**Background**

A joinery that sells hardwood furniture to homes, offices and clubs wants to add a full-size foosball table for two or four players. Its customers want real wood in the room that can be sanded and refinished, and play like that on a club table. About 150 will be made a year.

**Goals**

- Play follows club rules: a 1,200 x 680 mm field, goals 200 x 75 mm, and eight rods 150 mm apart carrying 1, 2, 3, 5, 5, 3, 2 and 1 figures. The ball is 35 mm across and weighs 24 g.
- The keeper covers the whole goal. No ball comes to rest out of reach.
- Either side can serve, and scored balls come back to a player's hand.
- The score is kept on the table, without electricity.
- A rod slides under a hand force of 5 N.
- Figures withstand a ball closing at up to 10 m/s.
- Figures, handles and playing surface can be replaced.

**Constraints**

- Length: 1,600 mm at most. With all rods pulled out, the width is 2,000 mm at most.
- Rod height: 800 to 1,050 mm above the floor.
- Mass: 115 kg at most. The legs come off for delivery.
- Loads: a 100 kg person sitting anywhere on the rim (1,000 N); 200 N leaning on any handle; a 200 N shove at rod height. A hand pressing the field with 100 N moves it by 2 mm at most.
- Floors are uneven by up to 20 mm.
- Rooms are dry, but heated in winter and damp in summer. The figures must never touch the field.
- Cost to make: EUR 1,900 at most.
- The maker is a joinery with one CNC router. It buys in work in metal and plastic, and has money for one special tool set.

The designer's answer:

**What the rods ask of the box**

The field fixes the inside at 1,200 x 680 mm. The rods set the width, because a rod pulled out carries its handle with it. With a 50 mm gap for the knuckles and a 100 mm handle, the handle's end reaches 520 mm plus the stroke from the table's middle. Two backs set 100 mm apart would need a 500 mm stroke to cover the field, and two such rods would span 2,040 mm. I set them 240 mm apart: the stroke is 360 mm and the span 1,760 mm. Midfield figures stand 120 mm apart and attackers 185 mm, for strokes of 120 and 230 mm. A 22 mm rubber bumper, backed by the outer figure, ends each stroke.

The keeper alone could slide 600 mm, so collars cut its stroke to 210 mm. Its 22 mm boot then covers 116 mm each side of the middle, and the goal needs 100.

The worst lean is 200 N on a defence handle pulled fully out. The middle of the grip is then 483 mm from the bearing, which makes 97 N·m. The weakest section is a figure's screw hole turned upright, 71 mm inside the bearing: about 87 N·m on 200 mm³, or 435 MPa. Ordinary structural steel would yield. I take 16 x 2.5 mm tube in 42CrMo4 at 30 HRC, polished and hard-chromed. Solid bar would nearly double the rods, from 7.6 to 14.4 kg, and the player has to throw that weight.

Under that lean the rod slopes by 0.047 rad at the bearing. A bush running on its full 35 mm with 0.4 mm play would bind at 0.011 rad. So the turned acetal bush is relieved inside and the rod runs on an 8 mm land, which allows 0.05, a thin margin. Under 0.38 mm of play it would bind, so the bore's tolerance must be set.

**An oak box that shrinks evenly**

Veneered board is cheaper than solid wood, but every opening would show its core, and it can't be sanded often. The walls are glued-up oak, 30 mm thick. Walls of 45 mm would add about 17 kg to an estimated 101 kg and break the mass limit. The grain runs round the box, so all four walls change height together. The corners are mitred, glued and dowelled, and no fastener shows there.

Inside, cost decides: the cross bearers, pocket walls, baffles and deflectors are beech, and the return floors are plywood. Cross bearers, pocket walls and goal walls sit in grooves 10 mm deep, which leaves 20 mm of wall. Twelve bought angle brackets tie the side walls to them against the blows of the rods.

The field is 18 mm MDF with a 1 mm laminate on each face, so that it stays flat. It lies on four boards and overhangs the last by 130 mm. Taking a 200 mm strip of MDF, 100 N at the free end moves it 0.85 mm; 12 mm board would move 2.9. Four screws from below hold it, and it lifts out once the rods are off.

**Getting the ball back**

A ball against the side wall is barely reachable, since the outer boots stop 29 mm short. An ABS strip 35 mm wide rises 3.5 mm to the wall and rolls it inward. In the corners, ramps of 230 mm rise 14 mm and roll it to the keeper or the backs.

A scored ball passes the goal wall and hits a sloping deflector, which turns it down into a chamber. If the 210 mm chamber lay wholly beyond the goal wall, the table would be 1,716 mm long. I tuck it partly under the field, and the cabinet is 1,420 mm. The chamber's floor falls 3.5 degrees to an opening at the player's right hand. The ball passes under a baffle with 44 mm clear and rests at least 29 mm below the sill. One return shared by both goals would need a channel the length of the field, so each end has its own.

Serving is through a 56 mm hole in each long wall. The score is ten wooden blocks on a steel bar, in a notch in each end wall.

**Forked legs**

Straight posts would have to resist a lengthwise shove at the joint under the cabinet: 50 N each at 570 mm, or 29 N·m. I fork each leg instead. An 80 mm oak post splits at 323 mm above the floor into a steep and a flat arm, and a top rail closes the triangle. The joint on the post sees 16 N·m, and the arms meet the rail 461 mm apart. Stretchers join the forks in pairs across the table.

The cabinet sits on the rails through four oak leg bearers. For a person on a corner I allow 1.8 kN at one crossing. The rail spans 344 mm between the arms, so the moment is 1,800 x 197 x 147 / 344 = 152 N·m. Across the two bolt holes that is 28 MPa, against some 90 for oak. Sixteen M8 bolts hold the frames, in 12 mm holes that take up the scatter of glued work. M12 feet screw into brass inserts.

**Figures from one mould**

At 3,300 a year the figures are worth moulding, and the tool money goes here. One polycarbonate figure serves both teams in two colours. It is cored from the sole, with boot walls nearly 5 mm thick front and back where the ball strikes. An M4 screw and locking nut hold it to the rod. Everything else uses stock or standard tools: handles are turned oak, bumpers are cut from rubber tube, and end caps are bought.

**Order of assembly**

Brackets go on the cross boards first. The boards and end walls are set into one side wall, the return floors slide in, and the other side closes the box. T-nuts, field, deflectors and end covers follow. The forks are glued, joined in pairs and bolted on. Then come bushes and rosettes. Each rod is fed through its bumpers and figures, and its handle is pinned and its cap pushed on. The scorers go in last.

**Check against the brief**

Met: field, goals, rod pitch and figure order; keeper's cover; serving and ball return; scoring; length 1,420 mm of 1,600; width 1,760 mm of 2,000; rods at 910 mm, between 800 and 1,050; removable legs. Figures unscrew, handle pins punch out and the field lifts out. The feet give 23 mm of levelling against 20. They have no end stop, though, and can be screwed right out. That stays open: the stud needs a stop.

Reach is missed between the rows. A boot's tip circle of 73.3 mm touches a ball up to about 64 mm from its rod, so a strip some 22 mm wide in each gap stays out of reach. So does a ball resting in the goal mouth, whose sill ends 93 mm from the keeper's rod. A longer boot isn't possible: neighbouring rows clear each other by 3.3 mm, and the keeper clears the goal wall by 1.7 mm. I see no cheap cure, so I ask the buyer: may a ball that stops there be picked up and served again?

Feet over field: 8.5 mm on the flat and 8.0 over the slopes. In a dry winter I expect the oak to take 0.7 mm of that, leaving 7.3 mm without contact. That is met on paper for normal play and for a downward lean, which bows the rod up. If someone lifts a defence handle, fully pulled out, with 200 N, the rod bows down by about 6.5 mm. The 0.8 mm left, with the oak's shrinkage taken off, isn't proof until tolerances are worked out. With the field 4 mm higher, only 3.3 mm would be left in winter and the feet would touch. The price is reach: on that higher field the strip between the rows would be some 14 mm wide instead of 22.

Figures: I estimate 43 MPa in the boot at 6 m/s, but 74 at 10 m/s, a little over what ABS bears. The figures are therefore polycarbonate, which bears about 90 MPa in bending and shrinks in the mould much as ABS does, but costs more. That leaves 16 MPa. The lower field uses up some of it, since the ball strikes 4 mm nearer the boot's open sole, and I haven't worked out how much. Repeated shots also lower what the plastic bears. So 10 m/s isn't shown yet: both must be worked out before the mould is cut, and the first mouldings must be tried with shots.

A single 200 N lean is met in the rod, at 435 MPa against a yield of some 750. Stress peaks at the screw hole, so fatigue under repeated leans has to be calculated; handle and bush are to be tested. The field's 2 mm is met on paper: 0.85 mm at the end, and 1.7 at a corner, where only half the strip helps. With a person on a corner, the combined weight acts 357 mm along and 186 mm across from the middle, inside feet at 445 and 297, so the table doesn't tip. The fork's glued joints under that load are to be tested. The shove doesn't tip it either: 182 N·m against 294. Sway is to be tested.

Slide force works out at 2 to 3 N against 5, and is to be tested. The mass of 101 kg against 115 is an estimate, to be weighed. Cost is not costed: materials, labour and the mould's share must be summed against EUR 1,900; hidden beech and MDF, stock tube and a single mould serve it.

The model that follows has no cure for the strip between the rows or the goal mouth, and no stop on the feet. To do next, all before its release:

1. Fire shots at the first figures, up to 10 m/s.
2. Get the buyer's answer about the strip between the rows and the goal mouth.
3. Fit the feet with a stop.

design.py (build123d, millimetres) builds the pieces and their assembly, and ends with product, the parts list, where each made piece names the folder of its shop programs. Its other words: bodies: what moves as one, the first standing still; joins: how the copies of a body hold; joints: a tree, each at 0 in the pose drawn; stops: copies that meet at the end of a range; order: each copy with the way it comes from, and how far; show: about six seconds of the product at work; carries: the load of its use; yearly: how many are made in a year; spec: the ratings, loads, sizes and flows of such a product. Part 1 of 2:

FILE: design.py
"""Oak foosball table on four forked legs."""

from math import cos, radians, sin, tan

from build123d import *


# Cabinet; its heights count from its lower edge
LENGTH, WIDTH, HEIGHT, WALL = 1420, 740, 380, 30
CABINET_Z = 560
EASE, CORNER, BREAK = 1.5, 6, 1  # rounding of the long edges; chamfers down the corners and round the openings
INSIDE = WIDTH - 2 * WALL
SERVE_D, SERVE_Z = 56, 332
OUTLET_X, OUTLET_Z, OUTLET_W, OUTLET_H, OUTLET_R = 550, 144, 130, 112, 20
OUTLET_RIM = 10  # recess over and beside the outlet's inner side
RECESS, RECESS_Z = (OUTLET_W + 2 * OUTLET_RIM, OUTLET_H + OUTLET_RIM, OUTLET_RIM), OUTLET_Z + OUTLET_RIM / 2
BOARD, HOUSING = 18, 10  # inner boards and the depth of their grooves
FIT, SHEET_PLAY, END_PLAY = 0.2, 0.5, 0.8  # play of glued joints, of sheet goods in grooves, and of sawn lengths
PEG_D, PEG_L, PEG_IN, PEG_DEPTH = 8, 40, 20, 25  # hidden corner dowels, set in from the end walls' outer faces and drilled from the side walls' inner faces
PEG_Z = [40 + 100 * i for i in range(4)]

# Field, goals and ball returns
FIELD_L, FIELD_Z, LAMINATE = 1200, 268, 1  # low enough for the feet when a player lifts a handle
FIELD_BLANK = (FIELD_L - 1, INSIDE - 1)  # it lifts out between the walls
CROSS_L = INSIDE + 2 * HOUSING - END_PLAY  # boards housed in both sides
GOAL_W, GOAL_H, GOAL_R, SILL_DROP = 200, 75, 15, 1
GOAL_X, GOAL_WALL_Z, GOAL_WALL_H = (FIELD_L + BOARD) / 2, 232, 130
COVER_L, COVER_W = INSIDE - END_PLAY, (LENGTH - FIELD_L) / 2 - WALL
DEFLECTOR_L, DEFLECTOR_H, DEFLECTOR_LIP, DEFLECTOR_LEAN = 320, 84, 4, 30
RAMP, RAMP_RISE, RAMP_R = 230, 14, 3  # its toes lie within the reach of defence and keeper
STRIP_W, STRIP_RISE = 35, 3.5  # its toe lies under the outer figures' boots
STRIP_RUN = RAMP * STRIP_RISE / RAMP_RISE  # how far a strip runs up the ramp, to the valley between them
TOE_X, TOE_Y = FIELD_BLANK[0] / 2 - RAMP, FIELD_BLANK[1] / 2 - RAMP
BEARER_X, BEARER_TOP, BEARER_H = 150, FIELD_Z - BOARD - 2 * LAMINATE, 65
FIELD_SCREW_D, FIELD_SCREW_L, FIELD_SCREW_Y, FIELD_HOLE, FIELD_PILOT, FIELD_PILOT_DEPTH = 5, 80, 240, 5.5, 3.5, 15  # up through the bearers
POCKET_X, POCKET_H = 470, 213  # face and height of the black wall beside the outlet
POCKET_Z = BEARER_TOP - POCKET_H
BAFFLE_Y, BAFFLE_Z, BAFFLE_H, BAFFLE_T = -215, 172, 116, 10  # only a low ball passes under it
RETURN_T, RETURN_Z, RETURN_FALL, RETURN_CROSS_FALL = 9, 73, 3.5, 3  # it ends 29 to 36 under the outlet's sill
RETURN_SPAN = LENGTH / 2 - WALL - POCKET_X
RETURN_LAP, GROOVE_W, GROOVE_DEPTH = 7.5, RETURN_T + 2 * SHEET_PLAY, 8
GROOVE_Z = RETURN_Z + SHEET_PLAY / 2  # the floor lies on the grooves' lower flanks
RETURN_RISE = (RETURN_SPAN + RETURN_LAP) / 2 * tan(radians(RETURN_CROSS_FALL))
BALL_D, BALL_X, BALL_Y = 35, 300, 45

# Brackets that tie the side walls together against the rods' blows
BRACKET, BRACKET_T, BRACKET_HOLE_AT, BRACKET_PITCH = 40, 3, 20, 20
TIE_Z, GOAL_TIE_Z = 226, 335
TIE_SCREW_D, WALL_SCREW_L, BOARD_SCREW_L, TIE_HOLE, TIE_PILOT = 4, 25, 16, 4.5, 2.8
WALL_PILOT_DEPTH, BOARD_PILOT_DEPTH = WALL_SCREW_L - BRACKET_T + 1, BOARD_SCREW_L - BRACKET_T + 1

# Legs
TIMBER, TIMBER_R = 80, 2
LEG_PLAY = 3  # between a leg frame and each side wall
LEG_X, LEG_Y = 445, (INSIDE - TIMBER) / 2 - LEG_PLAY
POST_Z, POST_L = 33, 290
STEEP, FLAT = 32, -55  # lean of the two arms from upright
ARM_TOP = 10  # over the cabinet's lower edge
RAIL_X, RAIL_L, RAIL_T = 335, 650, 24  # the top rail closes a fork's triangle
RAIL_SCREW_X = {STEEP: -15, FLAT: 35}  # from the middle of an arm's top
RAIL_SCREW_D, RAIL_SCREW_L, RAIL_SCREW_PITCH, RAIL_SCREW_HOLE, ARM_PILOT, ARM_PILOT_DEPTH = 6, 70, 40, 6.5, 4.2, 48
LEG_BEARER_X, LEG_BEARER = (45, 405), (75, 30, 5)  # by these cross boards the cabinet sits on the top rails
LEG_BEARER_Z = ARM_TOP + RAIL_T + LEG_BEARER[1] / 2
BOLT_D, BOLT_L, BOLT_PITCH, WASHER_T, LOCK_WASHER_T = 8, 60, 44, 2, 2  # tightened to 5 Nm
BOLT_HOLE = BOLT_D + 4  # takes up the scatter of a glued frame
T_NUT_D, T_NUT_L, T_NUT_FLANGE, T_NUT_T = 10, 15, 22, 1.5
DOWEL_D, DOWEL_L, BUTT_PITCH, GLUE_ROOM = 12, 80, 40, 1
MITRE_PITCH, MITRE_SHIFT = 32, 8  # these dowels lean inward in post and arm, so they are set outward
STRETCHER_L, STRETCHER_H, STRETCHER_T, STRETCHER_Z = 2 * LEG_Y - TIMBER, 100, 24, 280
STRETCHER_PITCH, STRETCHER_DROP, DOWEL_IN_POST = 26, 6, 30  # the stretcher's dowels
SOCKET_D, SOCKET_L, SOCKET_DEPTH, FLANGE_D, FLANGE_T = 18, 25, 60, 30, 2  # takes a foot's M12 stud
SOCKET_BARREL = SOCKET_D + 0.1  # before knurling
FOOT_D, FOOT_T, FOOT_EDGE, DISH_D, DISH_DEPTH = 60, 12.5, 0.8, 25, 0.5
STUD_D, STUD_PITCH = 12, 1.75
STUD_L, NUT_T, PAD_D, PAD_T = 70, 6, 50, 1
FOOT_OUT = 11  # how much further a foot is screwed out for levelling

# Rods and their bearings
ROD_D, ROD_PITCH, ROD_Z = 16, 150, 350
ROD_X = [(i - 3.5) * ROD_PITCH for i in range(8)]
ROD_WALL, ROD_CHAMFER = 2.5, 1  # precision tube, sold quenched and tempered to 30 HRC
BUSH_HOLE, BUSH_PRESS, BUSH_BORE = 23, 0.1, 16.4
RELIEF_D, RELIEF_L = 19.5, 27  # the rod runs on a short land, so it slides while a player leans on it
SEAT_D, SEAT_DEPTH = 27, 4  # for the bush's collar, behind the rosette
ROSETTE_D, ROSETTE_T, ROSETTE_R, ROSETTE_BORE = 56, 5, 2, 21
SCREW_D, SCREW_RADIUS = 2.5, 21
SCREW_L, SCREW_HOLE, PILOT_D, PILOT_DEPTH = 16, 2.7, 1.8, 13
HANDLE_D, HANDLE_L, HANDLE_END_R = 33, 100, 9
NECK_D, NECK_AT, BULB_D, BULB_AT, MOUTH_D, GRIP_AT = 26, 33, 31, 17, 22, 48
HANDLE_BORE, HANDLE_BORE_L, ROD_IN_HANDLE = 16.1, 82, 80
PIN_D, PIN_L, HANDLE_PIN_AT = 5, 32, 60  # upright through the handle, from which it can be punched out
CAP_D, CAP_L, CAP_END, CAP_R = 19.5, 20, 2, 2.5
GRIP_BORE = ROD_D - 0.8  # rubber, before it is stretched over the rod
BUMPER_D, BUMPER_L = 28, 22
COLLAR_D, COLLAR_L, SLIP_BORE = 24, 14, 16.2
CROSS_SCREW_D, CROSS_SCREW_L, CROSS_HOLE = 4, 30, 4.1  # through each figure and collar
CROSS_GRIP = COLLAR_D  # from the screw's head to its nut
HANDLE_GAP, CAP_GAP = 50, 40  # left outside the wall at the ends of a stroke
KEEPER_STROKE = 210
ROWS = {"Keeper": (0, 1, 0), "Defence": (1, 2, 240), "Midfield": (3, 5, 120), "Attack": (5, 3, 185)}  # rod, figures, pitch
PULLED = [43, -4, 7, 32, -16, -19, 5, -1]

# Figure, about the rod's axis
SHOULDERS, HUB_D, REACH, DRAFT = 36, 23, 73, 2
BOSS_D, BOSS_L, SCREW_SEAT_D, NUT_SEAT_AF = 13, 29, 8.2, 7.2
HEAD_D, HEAD_Y, HAIR_T, BROW, NOSE_D, EYE_D, EYE_AT = 18, 23, 0.8, 4, 4, 2.4, (3.4, 1.8, 8.4)
TRUNK = [(-39, 23, 19, 7), (-24, 23, 20.5, 7.5), (-8, 23, 21, 7.5), (6, 23, 21, 7.5), (13, 13, 12, 5.5), (17, 13, 12, 5.5)]  # y, width, thickness, radius
LEG_PITCH, ANKLE_Y, ANKLE_D, THIGH_D = 5, -58, 15.5, 17
ARM_X, ARM_D, HAND_D, HAND_Y = 13.8, 6, 6.5, -27
BOOT_W, BOOT_H, BOOT_T, BOOT_R = 22, 22, 20, 2  # the ball strikes only its thick front and back walls
CORE, CORE_R, CORE_TIP_D, CORE_TIP_Y, CORE_DRAFT = (14, 10.5), 3, 7, 28, 0.6  # the hollow from the sole to the head

# Scorers
NOTCH_L, NOTCH_H, PLATE_T = 300, 20, 10
BLOCK_L, BLOCK_W, BLOCK_H, BAR_D = 20, 28, 19, 8
BLOCK_HOLE, BAR_SEAT = 8.5, 6
BAR_Z = HEIGHT - BLOCK_H / 2
BLOCKS = ["Light"] * 3 + ["Dark"] * 2 + ["Light"] + ["Dark"] * 4
SCORE_TRAVEL = NOTCH_L - 2 * PLATE_T - len(BLOCKS) * BLOCK_L
SCORE_POSE = [0] * 3 + [SCORE_TRAVEL / 2] * 7

ON_BASE = (Align.CENTER, Align.CENTER, Align.MIN)
HANGING = (Align.CENTER, Align.CENTER, Align.MAX)
ALONG_Y = Rot(-90, 0, 0)

# The fork, seen from the foot of its post
STEEP_AT = Pos(0, 0, POST_L) * Rot(0, STEEP, 0)
BUTT_TILT = STEEP - 90 - FLAT
BUTT_Z = TIMBER / 2 * (1 / cos(radians(BUTT_TILT)) - tan(radians(STEEP / 2)))
BUTT = Pos(-TIMBER / 2, 0, BUTT_Z) * Rot(0, -90, 0)  # where the flat arm meets the steep one
FLAT_AT = STEEP_AT * BUTT * Rot(0, -BUTT_TILT, 0)
ARM_AT = {STEEP: STEEP_AT, FLAT: FLAT_AT}
ARM_L = {lean: (CABINET_Z + ARM_TOP - POST_Z - at.position.Z) / cos(radians(lean)) for lean, at in ARM_AT.items()}
MITRE_DOWELS = [Pos(MITRE_SHIFT + s * MITRE_PITCH / 2, 0, 0) for s in (-1, 1)]
BUTT_DOWELS = [Pos(0, s * BUTT_PITCH / 2, 0) for s in (-1, 1)]
STRETCHER_DOWELS = [i * STRETCHER_PITCH - STRETCHER_DROP for i in (-1, 0, 1)]  # over the stretcher's middle


def arm_pilots(lean):
    """Where the top rail's two screws enter an arm, in the arm's own frame."""
    return [Pos(0, 0, ARM_L[lean]) * Rot(0, -lean, 0) * Pos(RAIL_SCREW_X[lean], s * RAIL_SCREW_PITCH / 2, 0) for s in (-1, 1)]


def post_dowels(hand):
    """Where the stretcher's dowels enter a post's +y (hand 1) or -y (hand -1) face."""
    return [Pos(0, hand * TIMBER / 2, STRETCHER_Z - POST_Z + z) * Rot(-90 * hand, 0, 0) for z in STRETCHER_DOWELS]


def tie_pilots(z):
    """Where the brackets' screws enter a cross board, at this height over its origin."""
    return [(s * (INSIDE / 2 - BRACKET_HOLE_AT), z + dz) for s in (-1, 1) for dz in BRACKET_HOLES]


RAIL_SCREWS = [(LEG_X - RAIL_X + p.X, p.Y) for lean in ARM_AT for p in [(ARM_AT[lean] * at).position for at in arm_pilots(lean)]]
RAIL_BOLTS = [(x - RAIL_X, s * BOLT_PITCH / 2) for x in LEG_BEARER_X for s in (-1, 1)]
T_NUTS = [(s * LEG_Y + t * BOLT_PITCH / 2, 0) for s in (-1, 1) for t in (-1, 1)]
LEG_BEARERS = [(s * x, LEG_BEARER_Z) for s in (-1, 1) for x in LEG_BEARER_X]
LEG_HOUSING = (LEG_BEARER[0] + FIT, LEG_BEARER[1] + FIT, LEG_BEARER[2] + FIT / 2)
BRACKET_HOLES = [s * BRACKET_PITCH / 2 for s in (-1, 1)]
# On a side wall: each cross board's face, its bracket's height, and the way that this points
TIES = [(s * x, z, s * way) for x, z, way in ((BEARER_X - BOARD / 2, TIE_Z, -1), (POCKET_X - BOARD, TIE_Z, -1), (GOAL_X + BOARD / 2, GOAL_TIE_Z, 1))
        for s in (1, -1)]
WALL_PILOTS = [(x + way * BRACKET_HOLE_AT, z + dz) for x, z, way in TIES for dz in BRACKET_HOLES]
FIELD_SCREWS = [(s * BEARER_X, t * FIELD_SCREW_Y) for s in (-1, 1) for t in (-1, 1)]
BEARER_HOLES = [Pos(s * FIELD_SCREW_Y, -BEARER_H / 2, 0) * Rot(90, 0, 0) for s in (-1, 1)]
BEARER_PILOTS = tie_pilots(TIE_Z - BEARER_TOP + BEARER_H / 2)
POCKET_PILOTS, GOAL_PILOTS = tie_pilots(TIE_Z - POCKET_Z), tie_pilots(GOAL_TIE_Z - FIELD_Z)
SCREWS = [(SCREW_RADIUS * cos(radians(a)), SCREW_RADIUS * sin(radians(a))) for a in (30, 150, 270)]
PEGS = [(s * (LENGTH / 2 - PEG_IN), z) for s in (-1, 1) for z in PEG_Z]
HOUSINGS = [(s * BEARER_X, BEARER_TOP - BEARER_H, BEARER_TOP) for s in (-1, 1)]  # x, lower and upper edge of each cross board
HOUSINGS += [(s * (POCKET_X - BOARD / 2), POCKET_Z, BEARER_TOP) for s in (-1, 1)]
HOUSINGS += [(s * GOAL_X, GOAL_WALL_Z, GOAL_WALL_Z + GOAL_WALL_H) for s in (-1, 1)]


def figure_stations(row):
    _, count, pitch = ROWS[row]
    return [(i - (count - 1) / 2) * pitch for i in range(count)]


def stroke(row):
    return KEEPER_STROKE if row == "Keeper" else INSIDE - 2 * (figure_stations(row)[-1] + SHOULDERS / 2 + BUMPER_L)


def bumper_stations(row):
    return [s * (INSIDE - stroke(row) - BUMPER_L) / 2 for s in (-1, 1)]


def collar_stations(row):
    return [s * (bumper_stations(row)[1] - (BUMPER_L + COLLAR_L) / 2) for s in (-1, 1)] if row == "Keeper" else []


def handle_station(row):
    return -(WIDTH + stroke(row)) / 2 - HANDLE_GAP


def screw_stations(row):
    return figure_stations(row) + collar_stations(row)


def rod_ends(row):
    return handle_station(row) - ROD_IN_HANDLE, (WIDTH + stroke(row)) / 2 + CAP_GAP


def mitred_board(length):  # a panel glued up from strips, drawn as one board
    """A wall lying with its outer face on z = 0 and its lower edge along x."""
    with BuildPart() as board:
        with BuildSketch(Plane.YZ):
            with Locations((HEIGHT / 2, -WALL / 2)):
                RectangleRounded(HEIGHT, WALL, EASE)
        extrude(amount=length / 2, both=True)
        for s in (-1, 1):
            split(bisect_by=Plane((s * length / 2, 0, 0), z_dir=(-s, 0, 1)))
            split(bisect_by=Plane((s * (length / 2 - CORNER), 0, 0), z_dir=(-s, 0, -1)))
    return board.part


def make_side_wall():
    inner = Plane.XY.offset(-WALL)
    with BuildPart() as wall:
        add(mitred_board(LENGTH))
        with Locations(*[(x, ROD_Z) for x in ROD_X]):
            CounterBoreHole(BUSH_HOLE / 2, SEAT_D / 2, SEAT_DEPTH)
            with Locations(*SCREWS):
                Hole(PILOT_D / 2, PILOT_DEPTH)
        with BuildSketch():
            with Locations((0, SERVE_Z)):
                Circle(SERVE_D / 2)
            with Locations((OUTLET_X, OUTLET_Z)):
                RectangleRounded(OUTLET_W, OUTLET_H, OUTLET_R)
        extrude(amount=-WALL, mode=Mode.SUBTRACT)
        openings = wall.faces().sort_by(Axis.Z)[-1].inner_wires().sort_by(SortBy.LENGTH)[-2:]
        chamfer(openings.edges(), BREAK)
        with BuildSketch(inner):  # housings of the cross boards
            for x, low, high in HOUSINGS:
                with Locations((x, (low + high) / 2)):
                    SlotCenterToCenter(high - low, BOARD + FIT, rotation=90)
            with Locations(*LEG_BEARERS):
                RectangleRounded(*LEG_HOUSING)
            with Locations((OUTLET_X, RECESS_Z)):
                RectangleRounded(*RECESS)
        extrude(amount=HOUSING, mode=Mode.SUBTRACT)
        with Locations(*[(x, z, -WALL) for x, z in WALL_PILOTS]):
            Hole(TIE_PILOT / 2, WALL_PILOT_DEPTH)
        with Locations(*[(x, z, -WALL) for x, z in PEGS]):
            Hole(PEG_D / 2, PEG_DEPTH)
    return wall.part


def make_end_wall():
    with BuildPart() as wall:
        add(mitred_board(WIDTH))
        with Locations((0, HEIGHT, -WALL / 2)):
            Box(NOTCH_L, 2 * NOTCH_H, WALL, mode=Mode.SUBTRACT)
        with BuildSketch(Plane.XY.offset(-WALL)):  # grooves for the return floor and the baffle
            with Locations((0, GROOVE_Z + RETURN_RISE)):
                Rectangle(WIDTH, GROOVE_W, rotation=RETURN_FALL)
            with Locations((BAFFLE_Y, BAFFLE_Z)):
                SlotCenterToCenter(BAFFLE_H, BAFFLE_T + FIT, rotation=90)
        extrude(amount=GROOVE_DEPTH, mode=Mode.SUBTRACT)
        with Locations(*[Pos(s * INSIDE / 2, z, -PEG_IN) * Rot(0, 90, 0) for s in (-1, 1) for z in PEG_Z]):
            Hole(PEG_D / 2, PEG_L - PEG_DEPTH + GLUE_ROOM)
    return wall.part


def make_playfield():  # the core between the two laminates
    with BuildPart() as field:
        Box(*FIELD_BLANK, BOARD, align=ON_BASE)
        with Locations(*FIELD_SCREWS):
            Hole(FIELD_PILOT / 2, FIELD_PILOT_DEPTH)
    return field.part


FACE_BLANK = (FIELD_BLANK[0], FIELD_BLANK[1] - 2 * STRIP_W)


def make_face_laminate():  # the toes of ramps and strips lie flush against its edge
    with BuildPart() as face:
        with BuildSketch():
            Rectangle(*FACE_BLANK)
            with GridLocations(2 * (TOE_X + RAMP), 2 * (TOE_Y + RAMP), 2, 2):
                RectangleRounded(2 * RAMP, 2 * RAMP, RAMP_R, mode=Mode.SUBTRACT)
        extrude(amount=LAMINATE)
    return face.part


def make_backing_laminate():  # balances the face, so that the field stays flat
    with BuildPart() as backing:
        Box(*FIELD_BLANK, LAMINATE, align=HANGING)
        with Locations(*FIELD_SCREWS):
            Hole(FIELD_HOLE / 2)
    return backing.part


def ramp(hand):
    """A hip that rises to the goal wall at +x and to the side wall at +y (hand 1) or -y (hand -1)."""
    slope = RAMP_RISE / RAMP
    with BuildPart() as piece:
        with BuildSketch():
            with Locations((RAMP / 2, hand * RAMP / 2)):
                RectangleRounded(RAMP, RAMP, RAMP_R)
        extrude(amount=LAMINATE + RAMP_RISE)
        split(bisect_by=Plane((STRIP_RUN, hand * RAMP, 0), z_dir=(STRIP_W, -hand * STRIP_RUN, 0)))
        for uphill in ((slope, 0, -1), (0, hand * slope, -1)):
            split(bisect_by=Plane((0, 0, LAMINATE), z_dir=uphill))
    return piece.part


def make_corner_ramp():
    return ramp(1)


def make_left_corner_ramp():
    return ramp(-1)


STRIP_SECTION = [(0, 0), (STRIP_W, 0), (STRIP_W, LAMINATE + STRIP_RISE), (0, LAMINATE)]
STRIP_HALF = TOE_X - END_PLAY / 2


def make_side_strip():  # rolls the ball off the side wall
    with BuildPart() as strip:
        with BuildSketch(Plane.YZ):
            Polygon(*STRIP_SECTION, align=None)
        extrude(amount=FIELD_L / 2, both=True)
        for s in (-1, 1):
            split(bisect_by=Plane((s * STRIP_HALF, 0, 0), z_dir=(-s * STRIP_W, STRIP_RUN, 0)))
    return strip.part


GOAL_WALL_Y = GOAL_WALL_Z + GOAL_WALL_H / 2 - FIELD_Z
MOUTH, MOUTH_Y = (GOAL_W, GOAL_H + SILL_DROP, GOAL_R), (GOAL_H - SILL_DROP) / 2


def make_goal_wall():
    """Its origin is level with the field, on its back face."""
    with BuildPart() as wall:
        with BuildSketch():
            with Locations((0, GOAL_WALL_Y)):
                Rectangle(CROSS_L, GOAL_WALL_H)
            with Locations((0, MOUTH_Y)):
                RectangleRounded(*MOUTH, mode=Mode.SUBTRACT)
        extrude(amount=-BOARD)
        with Locations(*GOAL_PILOTS):
            Hole(TIE_PILOT / 2, BOARD_PILOT_DEPTH)
    return wall.part


def make_end_cover():
    with BuildPart() as cover:
        with BuildSketch(Plane.YZ):
            RectangleRounded(COVER_W, BOARD, EASE)
        extrude(amount=COVER_L / 2, both=True)
    return cover.part


DEFLECTOR_T = DEFLECTOR_LIP + round(DEFLECTOR_H * tan(radians(DEFLECTOR_LEAN)))
DEFLECTOR_SECTION = [(0, -DEFLECTOR_H), (DEFLECTOR_LIP, -DEFLECTOR_H), (DEFLECTOR_T, 0), (0, 0)]


def make_deflector():  # turns a hard shot down to the return floor, so that it stays in the goal
    with BuildPart() as deflector:
        with BuildSketch(Plane.YZ):
            Polygon(*DEFLECTOR_SECTION, align=None)
        extrude(amount=DEFLECTOR_L / 2, both=True)
    return deflector.part


def make_cross_bearer():
    with BuildPart() as bearer:
        Box(CROSS_L, BEARER_H, BOARD)
        with Locations(*BEARER_PILOTS):
            Hole(TIE_PILOT / 2)
        with Locations(*BEARER_HOLES):
            CounterSinkHole(FIELD_HOLE / 2, FIELD_SCREW_D, counter_sink_angle=90)
    return bearer.part

def make_leg_bearer():
    with BuildPart() as bearer:
        with BuildSketch(Plane.YZ):
            RectangleRounded(*LEG_BEARER)
        extrude(amount=CROSS_L / 2, both=True)
        with Locations(*T_NUTS):
            Hole(T_NUT_D / 2)
    return bearer.part


POCKET_GROOVE_Y = GROOVE_Z - RETURN_RISE - POCKET_Z

def make_pocket_wall():  # also bears the field
    with BuildPart() as wall:
        Box(CROSS_L, POCKET_H, BOARD, align=(Align.CENTER, Align.MIN, Align.MAX))
        with BuildSketch():
            with Locations((0, POCKET_GROOVE_Y)):
                Rectangle(WIDTH, GROOVE_W, rotation=RETURN_FALL)
            with Locations((BAFFLE_Y, BAFFLE_Z - POCKET_Z)):
                SlotCenterToCenter(BAFFLE_H, BAFFLE_T + FIT, rotation=90)
        extrude(amount=-GROOVE_DEPTH, mode=Mode.SUBTRACT)
        with Locations(*POCKET_PILOTS):
            Hole(TIE_PILOT / 2)
    return wall.part


RETURN_SIZE = (RETURN_SPAN + 2 * RETURN_LAP, INSIDE - 1, RETURN_T)


def make_return_floor():  # falls both ways to the corner behind the outlet
    with BuildPart() as floor:
        Box(*RETURN_SIZE)
    return floor.part


BAFFLE_SIZE = (RETURN_SPAN + 2 * RETURN_LAP, BAFFLE_T, BAFFLE_H)


def make_baffle():  # keeps a bouncing ball from the outlet
    with BuildPart() as baffle:
        Box(*BAFFLE_SIZE)
    return baffle.part


def timber(length, start, end):
    """Leg timber along z; its two cuts are tilted about y by start and end."""
    with BuildPart() as piece:
        with BuildSketch(Plane.XY.offset(-TIMBER)):
            RectangleRounded(TIMBER, TIMBER, TIMBER_R)
        extrude(amount=length + 2 * TIMBER)
        split(bisect_by=Plane(Rot(0, start, 0)))
        split(bisect_by=Plane(Pos(0, 0, length) * Rot(0, end, 0)), keep=Keep.BOTTOM)
    return piece.part


DOWEL_DEPTH = DOWEL_L / 2 + GLUE_ROOM
POST_MITRE = Pos(0, 0, POST_L) * Rot(0, STEEP / 2, 0)
ARM_MITRE = Rot(0, -STEEP / 2, 0)


def post(hand):
    """A post with the stretcher's dowel holes in its +y (hand 1) or -y (hand -1) face."""
    with BuildPart() as piece:
        add(timber(POST_L, 0, STEEP / 2))
        Hole(SOCKET_D / 2, SOCKET_DEPTH)
        with Locations(*[POST_MITRE * at for at in MITRE_DOWELS]):
            Hole(DOWEL_D / 2, DOWEL_DEPTH)
        with Locations(*post_dowels(hand)):
            Hole(DOWEL_D / 2, DOWEL_IN_POST + GLUE_ROOM)
    return piece.part


def make_right_post():
    return post(1)


def make_left_post():
    return post(-1)


def make_steep_arm():
    with BuildPart() as arm:
        add(timber(ARM_L[STEEP], -STEEP / 2, -STEEP))
        with Locations(*[ARM_MITRE * at for at in MITRE_DOWELS], *[BUTT * at for at in BUTT_DOWELS]):
            Hole(DOWEL_D / 2, DOWEL_DEPTH)
        with Locations(*arm_pilots(STEEP)):
            Hole(ARM_PILOT / 2, ARM_PILOT_DEPTH)
    return arm.part


def make_flat_arm():
    with BuildPart() as arm:
        add(timber(ARM_L[FLAT], BUTT_TILT, -FLAT))
        with Locations(*[Rot(0, BUTT_TILT, 0) * at for at in BUTT_DOWELS]):
            Hole(DOWEL_D / 2, DOWEL_DEPTH)
        with Locations(*arm_pilots(FLAT)):
            Hole(ARM_PILOT / 2, ARM_PILOT_DEPTH)
    return arm.part


def make_top_rail():
    with BuildPart() as rail:
        Box(RAIL_L, TIMBER, RAIL_T, align=HANGING)
        with Locations(*RAIL_SCREWS):
            CounterSinkHole(RAIL_SCREW_HOLE / 2, RAIL_SCREW_D, counter_sink_angle=90)
        with Locations(*RAIL_BOLTS):
            Hole(BOLT_HOLE / 2)
    return rail.part


STRETCHER_HOLES = [Pos(s * STRETCHER_L / 2, y, 0) * Rot(0, 90 * s, 0) for s in (-1, 1) for y in STRETCHER_DOWELS]
STRETCHER_HOLE_DEPTH = DOWEL_L - DOWEL_IN_POST + GLUE_ROOM


def make_stretcher():
    with BuildPart() as stretcher:
        with BuildSketch(Plane.YZ):
            RectangleRounded(STRETCHER_H, STRETCHER_T, TIMBER_R)
        extrude(amount=STRETCHER_L / 2, both=True)
        with Locations(*STRETCHER_HOLES):
            Hole(DOWEL_D / 2, STRETCHER_HOLE_DEPTH)
    return stretcher.part


def make_foot():
    with BuildPart() as foot:
        Cylinder(FOOT_D / 2, FOOT_T, align=HANGING)
        chamfer(foot.edges().filter_by(GeomType.CIRCLE), FOOT_EDGE)
        CounterBoreHole(STUD_D / 2, DISH_D / 2, DISH_DEPTH)
    return foot.part


def make_foot_socket():
    """Its flange carries the post's end grain, and its knurled barrel is pressed in."""
    with BuildPart() as socket:
        Cylinder(SOCKET_BARREL / 2, SOCKET_L, align=ON_BASE)
        Cylinder(FLANGE_D / 2, FLANGE_T, align=HANGING)
        Hole(STUD_D / 2)
    return socket.part


def rod(row):
    """A tube along y, with its origin in the middle of its row of figures."""
    start, end = rod_ends(row)
    with BuildPart() as tube:
        with BuildSketch(Plane.XZ.offset(-start)):
            Circle(ROD_D / 2)
            Circle(ROD_D / 2 - ROD_WALL, mode=Mode.SUBTRACT)
        extrude(amount=start - end)
        chamfer(tube.edges().filter_by(GeomType.CIRCLE).group_by(SortBy.RADIUS)[-1], ROD_CHAMFER)
        with Locations(*[Pos(0, y, 0) * Rot(0, 90, 0) for y in screw_stations(row)]):
            Hole(CROSS_HOLE / 2)
        with Locations((0, handle_station(row) - HANDLE_PIN_AT)):
            Hole(PIN_D / 2)
    return tube.part


def make_keeper_rod():
    return rod("Keeper")


def make_defence_rod():
    return rod("Defence")


def make_midfield_rod():
    return rod("Midfield")


def make_attack_rod():
    return rod("Attack")


def make_bush():
    """It is pressed into the wall, and its collar is shut in between the counterbore and the rosette."""
    with BuildPart() as bush:
        Cylinder((BUSH_HOLE + BUSH_PRESS) / 2, WALL, align=HANGING)
        Cylinder((ROSETTE_BORE - FIT) / 2, ROSETTE_T, align=ON_BASE)
        Cylinder((SEAT_D - 2 * FIT) / 2, SEAT_DEPTH, align=HANGING)
        Hole(BUSH_BORE / 2)
        with Locations((0, 0, -WALL)):
            Hole(RELIEF_D / 2, RELIEF_L)
    return bush.part


def make_rosette():
    with BuildPart() as rosette:
        Cylinder(ROSETTE_D / 2, ROSETTE_T, align=HANGING)
        fillet(rosette.edges().sort_by(Axis.Z)[-1], ROSETTE_R)
        Hole(ROSETTE_BORE / 2)
        with Locations(*SCREWS):
            CounterSinkHole(SCREW_HOLE / 2, SCREW_D, counter_sink_angle=90)
    return rosette.part


def make_handle():
    """Its mouth is at z = 0 and its grip toward -z."""
    with BuildPart() as handle:
        with BuildSketch(Plane.XZ) as section:
            with BuildLine():
                Polyline((HANDLE_D / 2, -GRIP_AT), (HANDLE_D / 2, -HANDLE_L), (0, -HANDLE_L), (0, 0), (MOUTH_D / 2, 0))
                neck = (NECK_D / 2, -NECK_AT)
                ThreePointArc((MOUTH_D / 2, 0), (BULB_D / 2, -BULB_AT), neck)
                TangentArc((HANDLE_D / 2, -GRIP_AT), neck, tangent=(0, 1))
            make_face()
            fillet(section.vertices().sort_by_distance((HANDLE_D / 2, -HANDLE_L))[0], HANDLE_END_R)
            fillet(section.vertices().sort_by_distance(neck)[0], HANDLE_END_R)
        revolve(axis=Axis.Z)
        Hole(HANDLE_BORE / 2, HANDLE_BORE_L)
        with Locations(Pos(0, 0, -HANDLE_PIN_AT) * ALONG_Y):
            Hole(PIN_D / 2)
    return handle.part


def make_bumper():
    with BuildPart() as bumper:
        Cylinder(BUMPER_D / 2, BUMPER_L)
        Hole(GRIP_BORE / 2)
    return bumper.part


def make_stop_collar():
    with BuildPart() as collar:
        Cylinder(COLLAR_D / 2, COLLAR_L)
        Hole(SLIP_BORE / 2)
        with Locations(Rot(0, 90, 0)):
            Hole(CROSS_HOLE / 2)
    return collar.part


def figure_core():
    with BuildPart() as core:
        with BuildSketch(Plane.XZ.offset(REACH)):
            RectangleRounded(*CORE, CORE_R)
        extrude(amount=-REACH, taper=CORE_DRAFT)
        with Locations(Pos(0, CORE_TIP_Y) * ALONG_Y):
            Cone(CORE_TIP_D / 2 + CORE_TIP_Y * tan(radians(CORE_DRAFT)), CORE_TIP_D / 2, CORE_TIP_Y, align=HANGING)
        fillet(core.edges().sort_by(Axis.Y)[-1], CORE_TIP_D / 2 - 0.5)
    return core.part


def make_figure():  # closed all round and hollow from the sole
    """It lies on its back, facing +z, with its head toward +y and the rod along x."""
    with BuildPart() as figure:
        with Locations((0, HEAD_Y)):  # hair, face and nose
            Sphere(HEAD_D / 2 + HAIR_T)
            with Locations((0, BROW)):
                Box(2 * HEAD_D, HEAD_D, HEAD_D, align=(Align.CENTER, Align.MAX, Align.MIN), mode=Mode.SUBTRACT)
            Sphere(HEAD_D / 2)
            with Locations((0, -1, HEAD_D / 2 - 0.5)):
                Sphere(NOSE_D / 2)
            with Locations(*[(s * EYE_AT[0], *EYE_AT[1:]) for s in (-1, 1)]):
                Sphere(EYE_D / 2, mode=Mode.SUBTRACT)
        for y, *section in TRUNK:
            with BuildSketch(Plane.XZ.offset(-y)):
                RectangleRounded(*section)
        loft(ruled=True)
        for s in (-1, 1):  # legs, arms and hands
            with Locations(Pos(s * LEG_PITCH / 2, ANKLE_Y) * ALONG_Y):
                Cone(ANKLE_D / 2, THIGH_D / 2, TRUNK[0][0] - ANKLE_Y, align=ON_BASE)
            with Locations(Pos(s * ARM_X, HAND_Y) * ALONG_Y):
                Cylinder(ARM_D / 2, -HAND_Y, align=ON_BASE)
                Sphere(HAND_D / 2)
        with BuildSketch():
            with Locations((0, BOOT_H / 2 - REACH)):
                RectangleRounded(BOOT_W, BOOT_H, BOOT_R)
        extrude(amount=BOOT_T / 2, taper=DRAFT, both=True)
        with BuildSketch():  # the screw's boss takes the torque of a shot
            Circle(BOSS_D / 2)
        extrude(amount=BOSS_L / 2, taper=DRAFT, both=True)
        with Locations(Rot(0, 90, 0)):
            Cylinder(HUB_D / 2, SHOULDERS)
            Hole(SLIP_BORE / 2)
        with BuildSketch():
            Circle(CROSS_HOLE / 2 - 0.1)
        extrude(amount=CROSS_GRIP / 2, taper=-1, both=True, mode=Mode.SUBTRACT)
        with Locations((0, 0, CROSS_GRIP / 2)):
            Cylinder(SCREW_SEAT_D / 2, BOSS_L, align=ON_BASE, mode=Mode.SUBTRACT)
        with BuildSketch(Plane.XY.offset(-CROSS_GRIP / 2)):
            RegularPolygon(NUT_SEAT_AF / 2, 6, major_radius=False)
        extrude(amount=-BOSS_L, mode=Mode.SUBTRACT)
        add(figure_core(), mode=Mode.SUBTRACT)
    return figure.part


def make_score_block():
    with BuildPart() as block:
        Box(BLOCK_W, BLOCK_H, BLOCK_L)
        Hole(BLOCK_HOLE / 2)
    return block.part


def make_score_plate():
    """The bar enters its face z = 0."""
    with BuildPart() as plate:
        with Locations((0, (BLOCK_H - NOTCH_H) / 2)):
            Box(WALL, NOTCH_H, PLATE_T, align=HANGING)
        Hole(BAR_D / 2, BAR_SEAT)
    return plate.part


BAR_L = NOTCH_L - 2 * (PLATE_T - BAR_SEAT) - 1


def make_score_bar():
    with BuildPart() as bar:
        Cylinder(BAR_D / 2, BAR_L)
    return bar.part


# Bought parts


def round_part(d, length, bore=0, align=(Align.CENTER,) * 3):
    with BuildPart() as part:
        Cylinder(d / 2, length, align=align)
        if bore:
            Hole(bore / 2)
    return part.part


def wood_screw(d, length):
    with BuildPart() as screw:
        with BuildSketch(Plane.XZ):
            r = d / 2
            Polygon((0, 0), (0, -length), (0.1, -length), (r, 1.2 * d - length), (r, -r), (d, 0), align=None)
        revolve(axis=Axis.Z)
        with BuildSketch():
            Rectangle(d, d / 4)
            Rectangle(d / 4, d)
        extrude(amount=-d / 3, mode=Mode.SUBTRACT)
    return screw.part


WALL_LEG = [Pos(BRACKET_HOLE_AT, y, BRACKET_T) for y in BRACKET_HOLES]
BOARD_LEG = [Pos(BRACKET_T, y, BRACKET_HOLE_AT) * Rot(0, 90, 0) for y in BRACKET_HOLES]


def make_bracket():
    """One leg lies on z = 0 and the other on x = 0."""
    with BuildPart() as bracket:
        with BuildSketch(Plane.XZ) as section:
            Rectangle(BRACKET, BRACKET_T, align=Align.MIN)
            Rectangle(BRACKET_T, BRACKET, align=Align.MIN)
            outer, inner = section.vertices().sort_by_distance((0, 0))[:2]
            fillet(outer, 2 * BRACKET_T)
            fillet(inner, BRACKET_T)
        extrude(amount=BRACKET / 2, both=True)
        with Locations(*WALL_LEG, *BOARD_LEG):
            CounterSinkHole(TIE_HOLE / 2, TIE_SCREW_D, BRACKET_T, counter_sink_angle=90)
    return bracket.part


def make_t_nut():  # its four prongs are left off
    with BuildPart() as nut:
        Cylinder(T_NUT_FLANGE / 2, T_NUT_T, align=ON_BASE)
        Cylinder(T_NUT_D / 2, T_NUT_L, align=HANGING)
        Hole(BOLT_D / 2)
    return nut.part


def make_cross_screw():
    with BuildPart() as screw:
        Cone(7.6 / 2, 4 / 2, 2.2, align=ON_BASE)
        Cylinder(CROSS_SCREW_D / 2, CROSS_SCREW_L, align=HANGING)
        with BuildSketch(Plane.XY.offset(0.9)):
            RegularPolygon(2.5 / 2, 6, major_radius=False)
        extrude(amount=2, mode=Mode.SUBTRACT)
    return screw.part


def make_leg_bolt():
    with BuildPart() as bolt:
        with BuildSketch():
            RegularPolygon(13 / 2, 6, major_radius=False)
        extrude(amount=5.3)
        Cylinder(BOLT_D / 2, BOLT_L, align=HANGING)
    return bolt.part


def hex_nut(d, across_flats, height):
    with BuildPart() as nut:
        with BuildSketch():
            RegularPolygon(across_flats / 2, 6, major_radius=False)
        extrude(amount=height)
        Hole(d / 2)
    return nut.part


def make_cap():
    """The rod's end bears on z = 0."""
    with BuildPart() as cap:
        with BuildSketch(Plane.XY.offset(CAP_END - CAP_L)):
            Circle(CAP_D / 2)
        extrude(amount=CAP_L, taper=0.5)
        fillet(cap.edges().sort_by(Axis.Z)[-1], CAP_R)
        Cylinder(GRIP_BORE / 2, CAP_L, align=HANGING, mode=Mode.SUBTRACT)
    return cap.part


def make_ball():
    with BuildPart() as ball:
        Sphere(BALL_D / 2)
    return ball.part


# Places. The table's second half is its first, turned half round.
HALVES = [Rot(0, 0, turn) * Pos(0, 0, CABINET_Z) for turn in (0, 180)]
ACROSS = Rot(0, 0, 90) * Rot(90, 0, 0)  # a board on edge, its face z = 0 toward +x
SIDES = [half * Pos(0, -WIDTH / 2, 0) * Rot(90, 0, 0) for half in HALVES]
BEARINGS = [side * Pos(x, ROD_Z, 0) for side in SIDES for x in ROD_X]
BRACKETS = [side * Pos(x, z, -WALL) * Rot(0, 180, 90 * (1 + way)) for side in SIDES for x, z, way in TIES]
LEGS = [Rot(0, 0, turn) * Pos(LEG_X, s * LEG_Y, POST_Z) for s in (-1, 1) for turn in (0, 180)]
RAILS = [leg * Pos(RAIL_X - LEG_X, 0, CABINET_Z + ARM_TOP + RAIL_T - POST_Z) for leg in LEGS]
BOLTS = [rail * Pos(x, y, -RAIL_T) * Rot(180, 0, 0) for rail in RAILS for x, y in RAIL_BOLTS]
SCORERS = [half * Pos((LENGTH - WALL) / 2, 0, BAR_Z) * Rot(90, 0, 0) for half in HALVES]  # z runs toward -y
FACINGS = [half * Pos(0, 0, FIELD_Z - LAMINATE) for half in HALVES]
ROD_ROWS = 2 * list(ROWS)
RODS = [HALVES[k // 4] * Pos(ROD_X[ROWS[row][0]], -PULLED[k], ROD_Z) for k, row in enumerate(ROD_ROWS)]


def on_rods(stations, rods=range(8)):
    """The rod and the place of each copy that sits at these stations."""
    return [(k, RODS[k] * Pos(0, y, 0)) for k in rods for y in stations(ROD_ROWS[k])]


CARRIED = {
    "Black figure": on_rods(figure_stations, range(4)),
    "White figure": on_rods(figure_stations, range(4, 8)),
    "Stop collar": on_rods(collar_stations),
    "Bumper": on_rods(bumper_stations),
    "Handle": on_rods(lambda row: [handle_station(row)]),
    "Cap": on_rods(lambda row: [rod_ends(row)[1]]),
    "Cross screw": on_rods(screw_stations),
    "Spring pin": on_rods(lambda row: [handle_station(row) - HANDLE_PIN_AT]),
}
BLOCK_AT = [(shade, scorer * Pos(0, 0, NOTCH_L / 2 - PLATE_T - (i + 0.5) * BLOCK_L - SCORE_POSE[i]))
            for scorer in SCORERS for i, shade in enumerate(BLOCKS)]

if __name__ == "__main__":
    side_wall, end_wall, goal_wall, end_cover = make_side_wall(), make_end_wall(), make_goal_wall(), make_end_cover()
    pocket_wall, return_floor, baffle, deflector = make_pocket_wall(), make_return_floor(), make_baffle(), make_deflector()
    corner_ramp, left_corner_ramp, side_strip = make_corner_ramp(), make_left_corner_ramp(), make_side_strip()
    top_rail, leg_bearer, cross_bearer, bracket = make_top_rail(), make_leg_bearer(), make_cross_bearer(), make_bracket()
    right_post, left_post, steep_arm, flat_arm = make_right_post(), make_left_post(), make_steep_arm(), make_flat_arm()
    stretcher, foot, bush, rosette = make_stretcher(), make_foot(), make_bush(), make_rosette()
    keeper, defence, midfield, attack = make_keeper_rod(), make_defence_rod(), make_midfield_rod(), make_attack_rod()
    figure, collar, bumper, handle, cap = make_figure(), make_stop_collar(), make_bumper(), make_handle(), make_cap()
    block, plate, bar = make_score_block(), make_score_plate(), make_score_bar()
    peg, dowel = round_part(PEG_D, PEG_L, align=HANGING), round_part(DOWEL_D, DOWEL_L)
    pin = round_part(PIN_D, PIN_L, 3)  # as fitted; free, it is 5.2 to 5.35 across
    cross_screw, cross_nut = make_cross_screw(), hex_nut(CROSS_SCREW_D, 7, 5)

    screw, rail_screw, field_screw = wood_screw(SCREW_D, SCREW_L), wood_screw(RAIL_SCREW_D, RAIL_SCREW_L), wood_screw(FIELD_SCREW_D, FIELD_SCREW_L)
    wall_screw, board_screw = wood_screw(TIE_SCREW_D, WALL_SCREW_L), wood_screw(TIE_SCREW_D, BOARD_SCREW_L)
    t_nut, socket = make_t_nut(), make_foot_socket()
    bolt, washer, nut = make_leg_bolt(), round_part(24, WASHER_T, 8.4, ON_BASE), hex_nut(STUD_D, 18, NUT_T)

    lock_washer = round_part(14.8, LOCK_WASHER_T, 8.2, ON_BASE)  # a split ring, drawn pressed flat
    stud, pad = round_part(STUD_D, STUD_L, align=HANGING), round_part(PAD_D, PAD_T, align=HANGING)
    fork_dowels = [POST_MITRE * at for at in MITRE_DOWELS] + [STEEP_AT * BUTT * at for at in BUTT_DOWELS]
    return_at = Pos(POCKET_X + RETURN_SPAN / 2, 0, RETURN_Z) * Rot(RETURN_FALL, -RETURN_CROSS_FALL, 0)

    assembly = Compound(children=[
        *[at * side_wall for at in SIDES],  # Side wall
        *[half * Pos(LENGTH / 2, 0, 0) * ACROSS * end_wall for half in HALVES],  # End wall
        *[side * Pos(x, z, PEG_DEPTH - WALL) * peg for side in SIDES for x, z in PEGS],  # Corner dowel
        Pos(0, 0, CABINET_Z + BEARER_TOP + LAMINATE) * make_playfield(),  # Playfield-1
        Pos(0, 0, CABINET_Z + BEARER_TOP + LAMINATE) * make_backing_laminate(),  # Backing laminate-1
        FACINGS[0] * make_face_laminate(),  # Face laminate-1
        *[half * Pos(BEARER_X, 0, BEARER_TOP - BEARER_H / 2) * ACROSS * cross_bearer for half in HALVES],  # Cross bearer
        *[at * Pos(TOE_X, TOE_Y, 0) * corner_ramp for at in FACINGS],  # Corner ramp
        *[at * Pos(TOE_X, -TOE_Y, 0) * left_corner_ramp for at in FACINGS],  # Left corner ramp
        *[at * Pos(0, FACE_BLANK[1] / 2, 0) * side_strip for at in FACINGS],  # Side strip
        *[half * Pos(GOAL_X + BOARD / 2, 0, FIELD_Z) * ACROSS * goal_wall for half in HALVES],  # Goal wall
        *[half * Pos((FIELD_L + COVER_W) / 2, 0, HEIGHT - BOARD / 2) * Rot(0, 0, 90) * end_cover for half in HALVES],  # End cover
        *[half * Pos(LENGTH / 2 - WALL, 0, HEIGHT - BOARD) * Rot(0, 0, 90) * deflector for half in HALVES],  # Deflector
        *[half * Pos(POCKET_X, 0, POCKET_Z) * ACROSS * pocket_wall for half in HALVES],  # Pocket wall
        *[half * return_at * return_floor for half in HALVES],  # Return floor
        *[half * Pos(POCKET_X + RETURN_SPAN / 2, BAFFLE_Y, BAFFLE_Z) * baffle for half in HALVES],  # Baffle
        *[Pos(x, 0, CABINET_Z + z) * Rot(0, 0, 90) * leg_bearer for x, z in LEG_BEARERS],  # Leg bearer
        *[at * bracket for at in BRACKETS],  # Bracket
        *[at * hole * wall_screw for at in BRACKETS for hole in WALL_LEG],  # Wall screw
        *[at * hole * board_screw for at in BRACKETS for hole in BOARD_LEG],  # Board screw
        *[Pos(x, y, CABINET_Z + BEARER_TOP - BEARER_H) * Rot(180, 0, 0) * field_screw for x, y in FIELD_SCREWS],  # Field screw
        *[leg * right_post for leg in LEGS[:2]],  # Right post
        *[leg * left_post for leg in LEGS[2:]],  # Left post
        *[leg * STEEP_AT * steep_arm for leg in LEGS],  # Steep arm
        *[leg * FLAT_AT * flat_arm for leg in LEGS],  # Flat arm
        *[leg * at * dowel for leg in LEGS for at in fork_dowels],  # Fork dowel
        *[Pos(s * LEG_X, 0, STRETCHER_Z) * ACROSS * stretcher for s in (1, -1)],  # Stretcher
        *[leg * at * Pos(0, 0, DOWEL_L / 2 - DOWEL_IN_POST) * dowel for leg, hand in zip(LEGS, (1, 1, -1, -1)) for at in post_dowels(hand)],  # Stretcher dowel
        *[at * top_rail for at in RAILS],  # Top rail
        *[at * Pos(x, y, 0) * rail_screw for at in RAILS for x, y in RAIL_SCREWS],  # Rail screw
        *[at * Rot(180, 0, 0) * Pos(0, 0, RAIL_T + LEG_BEARER[1]) * t_nut for at in BOLTS],  # T-nut
        *[at * washer for at in BOLTS],  # Washer
        *[at * Pos(0, 0, WASHER_T) * lock_washer for at in BOLTS],  # Lock washer
        *[at * Pos(0, 0, WASHER_T + LOCK_WASHER_T) * bolt for at in BOLTS],  # Leg bolt
        *[leg * socket for leg in LEGS],  # Foot socket
        *[leg * Pos(0, 0, -FLANGE_T - NUT_T) * nut for leg in LEGS],  # Lock nut
        *[leg * Pos(0, 0, PAD_T + STUD_L - POST_Z) * stud for leg in LEGS],  # Stud
        *[leg * Pos(0, 0, PAD_T + FOOT_T - POST_Z) * foot for leg in LEGS],  # Foot
        *[leg * Pos(0, 0, PAD_T - POST_Z) * pad for leg in LEGS],  # Pad
        *[at * bush for at in BEARINGS],  # Bush
        *[at * Pos(0, 0, ROSETTE_T) * rosette for at in BEARINGS],  # Rosette
        *[at * Pos(x, y, ROSETTE_T) * screw for at in BEARINGS for x, y in SCREWS],  # Rosette screw
        *[at * keeper for at in RODS[0::4]],  # Keeper rod
        *[at * defence for at in RODS[1::4]],  # Defence rod
        *[at * midfield for at in RODS[2::4]],  # Midfield rod
        *[at * attack for at in RODS[3::4]],  # Attack rod
        *[at * ACROSS * figure for _, at in CARRIED["Black figure"]],  # Black figure
        *[at * ACROSS * figure for _, at in CARRIED["White figure"]],  # White figure
        *[at * ALONG_Y * collar for _, at in CARRIED["Stop collar"]],  # Stop collar
        *[at * ALONG_Y * bumper for _, at in CARRIED["Bumper"]],  # Bumper
        *[at * ALONG_Y * handle for _, at in CARRIED["Handle"]],  # Handle
        *[at * ALONG_Y * cap for _, at in CARRIED["Cap"]],  # Cap
        *[at * ACROSS * Pos(0, 0, CROSS_GRIP / 2) * cross_screw for _, at in CARRIED["Cross screw"]],  # Cross screw
        *[at * ACROSS * Rot(180, 0, 0) * Pos(0, 0, CROSS_GRIP / 2) * cross_nut for _, at in CARRIED["Cross screw"]],  # Cross nut
        *[at * pin for _, at in CARRIED["Spring pin"]],  # Spring pin
        *[at * bar for at in SCORERS],  # Score bar
        *[at * Rot(0, 180, 0) * Pos(0, 0, PLATE_T - NOTCH_L / 2) * plate for at in SCORERS],  # Dark plate
        *[at * Pos(0, 0, PLATE_T - NOTCH_L / 2) * plate for at in SCORERS],  # Light plate
        *[at * block for shade, at in BLOCK_AT if shade == "Light"],  # Light block
        *[at * block for shade, at in BLOCK_AT if shade == "Dark"],  # Dark block
        Pos(BALL_X, BALL_Y, CABINET_Z + FIELD_Z + BALL_D / 2) * make_ball(),  # Ball-1
    ])


def made(folder, material="oak", finish="oak"):
    return {"folder": folder, "material": material, "finish": finish}


def thread(d, pitch, start, end, male=False):
    return {"male": male, "d": d, "pitch": pitch, "from": [0, 0, start], "to": [0, 0, end]}


PIECES = {
    "Side wall": made("side_wall"),
    "End wall": made("end_wall"),
    "Playfield": made("playfield", "MDF", "MDF"),
    "Face laminate": made("face_laminate", "phenolic laminate", "#2f7040 plastic"),
    "Backing laminate": made("backing_laminate", "phenolic laminate", "brown plastic"),
    "Cross bearer": made("cross_bearer", "beech", "beech"),
    "Leg bearer": made("leg_bearer"),
    "Corner ramp": made("corner_ramp", "ABS", "#2f7040 plastic"),
    "Left corner ramp": made("left_corner_ramp", "ABS", "#2f7040 plastic"),
    "Side strip": made("side_strip", "ABS", "#2f7040 plastic"),
    "Goal wall": made("goal_wall"),
    "End cover": made("end_cover"),
    "Deflector": made("deflector", "beech", "black paint"),
    "Pocket wall": made("pocket_wall", "beech", "black paint"),
    "Return floor": made("return_floor", "plywood", "black paint"),
    "Baffle": made("baffle", "beech", "black paint"),
    "Right post": made("right_post"),
    "Left post": made("left_post"),
    "Steep arm": made("steep_arm"),
    "Flat arm": made("flat_arm"),
    "Top rail": made("top_rail"),
    "Stretcher": made("stretcher"),
    "Foot": {**made("foot", "free-cutting steel 11SMnPb30", "zinc steel"), "threads": [thread(STUD_D, STUD_PITCH, -DISH_DEPTH, -FOOT_T)]},
    "Foot socket": {**made("foot_socket", "brass C360", "brass"), "threads": [thread(STUD_D, STUD_PITCH, -FLANGE_T, SOCKET_L)]},
    "Bush": made("bush", "acetal (POM)", "black plastic"),
    "Rosette": made("rosette"),
    **{f"{row} rod": made(f"{row.lower()}_rod", "alloy steel 42CrMo4", "chrome") for row in ROWS},
    "Black figure": made("figure", "polycarbonate", "black plastic"),
    "White figure": made("figure", "polycarbonate", "white plastic"),
    "Stop collar": made("stop_collar", "acetal (POM)", "black plastic"),
    "Bumper": made("bumper", "rubber NR", "black rubber"),
    "Handle": made("handle"),
    "Score bar": made("score_bar", "stainless steel 304", "stainless steel"),
    "Dark plate": made("dark_plate", "walnut", "walnut"),
    "Light plate": made("light_plate", "maple", "maple"),
    "Dark block": made("dark_block", "walnut", "walnut"),
    "Light block": made("light_block", "maple", "maple"),
    "Corner dowel": {"bought": f"fluted dowel {PEG_D} x {PEG_L}", "material": "beech", "finish": "beech"},
    **{name: {"bought": f"fluted dowel {DOWEL_D} x {DOWEL_L}", "material": "beech", "finish": "beech"} for name in ("Fork dowel", "Stretcher dowel")},
    "Bracket": {"bought": f"angle bracket {BRACKET} x {BRACKET} x {BRACKET} x {BRACKET_T}", "material": "mild steel S235", "finish": "zinc steel"},
    "Wall screw": {"bought": f"WOOD {TIE_SCREW_D}x{WALL_SCREW_L}", "finish": "stainless steel"},
    "Board screw": {"bought": f"WOOD {TIE_SCREW_D}x{BOARD_SCREW_L}", "finish": "stainless steel"},
    "Field screw": {"bought": f"WOOD {FIELD_SCREW_D}x{FIELD_SCREW_L}", "finish": "stainless steel"},
    "Rail screw": {"bought": f"WOOD {RAIL_SCREW_D}x{RAIL_SCREW_L}", "finish": "stainless steel"},
    "T-nut": {"bought": f"four-prong T-nut DIN 1624 M{BOLT_D} x {T_NUT_L}", "material": "mild steel S235", "finish": "zinc steel",
              "threads": [thread(BOLT_D, 1.25, T_NUT_T, -T_NUT_L)]},
    "Washer": {"bought": f"large washer ISO 7093 M{BOLT_D}", "material": "mild steel S235", "finish": "zinc steel"},
    "Lock washer": {"bought": f"split lock washer DIN 127 B{BOLT_D}", "material": "spring steel", "finish": "zinc steel"},
    "Leg bolt": {"bought": f"ISO4017 M{BOLT_D}x{BOLT_L}"},
    "Lock nut": {"bought": f"ISO4035 M{STUD_D}"},
    "Stud": {"bought": f"ROD M{STUD_D}x{STUD_L}"},
    "Pad": {"bought": f"self-adhesive non-slip pad {PAD_D} x {PAD_T}", "material": "rubber", "finish": "grey rubber"},
    "Rosette screw": {"bought": f"WOOD {SCREW_D}x{SCREW_L}", "finish": "stainless steel"},
    "Cross screw": {"bought": f"ISO7380 M{CROSS_SCREW_D}x{CROSS_SCREW_L}"},
    "Cross nut": {"bought": f"ISO10511 M{CROSS_SCREW_D}"},
    "Spring pin": {"bought": f"coiled spring pin ISO 8750 {PIN_D} x {PIN_L} A2", "material": "stainless spring steel 301", "finish": "stainless steel"},
    "Cap": {"bought": f"rubber end cap for {ROD_D} mm tube", "material": "rubber EPDM", "finish": "black rubber"},
    "Ball": {"bought": f"table football ball {BALL_D} mm", "material": "ABS", "finish": "white plastic", "grams": 24},
}


def copies(piece, numbers):
    return [f"{piece}-{n}" for n in numbers]


def run_of(piece, count, k):
    """The k-th run of so many copies."""
    return copies(piece, range(k * count + 1, (k + 1) * count + 1))


def carried(piece, k, name=None):
    return [f"{name or piece}-{n}" for n, (on, _) in enumerate(CARRIED[piece], 1) if on == k]


def put(what, way=None, travel=None):
    step = {"put": [what] if isinstance(what, str) else what}
    return step | {"from": [round(v, 6) for v in way], "travel": travel} if way else step


def heading(at, way=(0, 0, 1)):
    """A direction of the frame at, in the product's frame."""
    return tuple((at * Pos(*way)).position - at.position)


def brackets_on(board, n):
    """The steps that screw both brackets to copy n of a loose cross board."""
    steps, first = [put(f"{board}-{n}")], 2 * TIED_BOARDS.index(board)
    for k in (first + n - 1, len(TIES) + first + 2 - n):
        way = heading(BRACKETS[k], (1, 0, 0))
        steps += [put(f"Bracket-{k + 1}", way, 10), put(run_of("Board screw", len(BOARD_LEG), k), way, 25)]
    return steps


UP, DOWN, BACK, FRONT = (0, 0, 1), (0, 0, -1), (0, 1, 0), (0, -1, 0)
bodies, joins, joints, stops, order = {"table": ["Side wall-1"]}, [], [], [], []
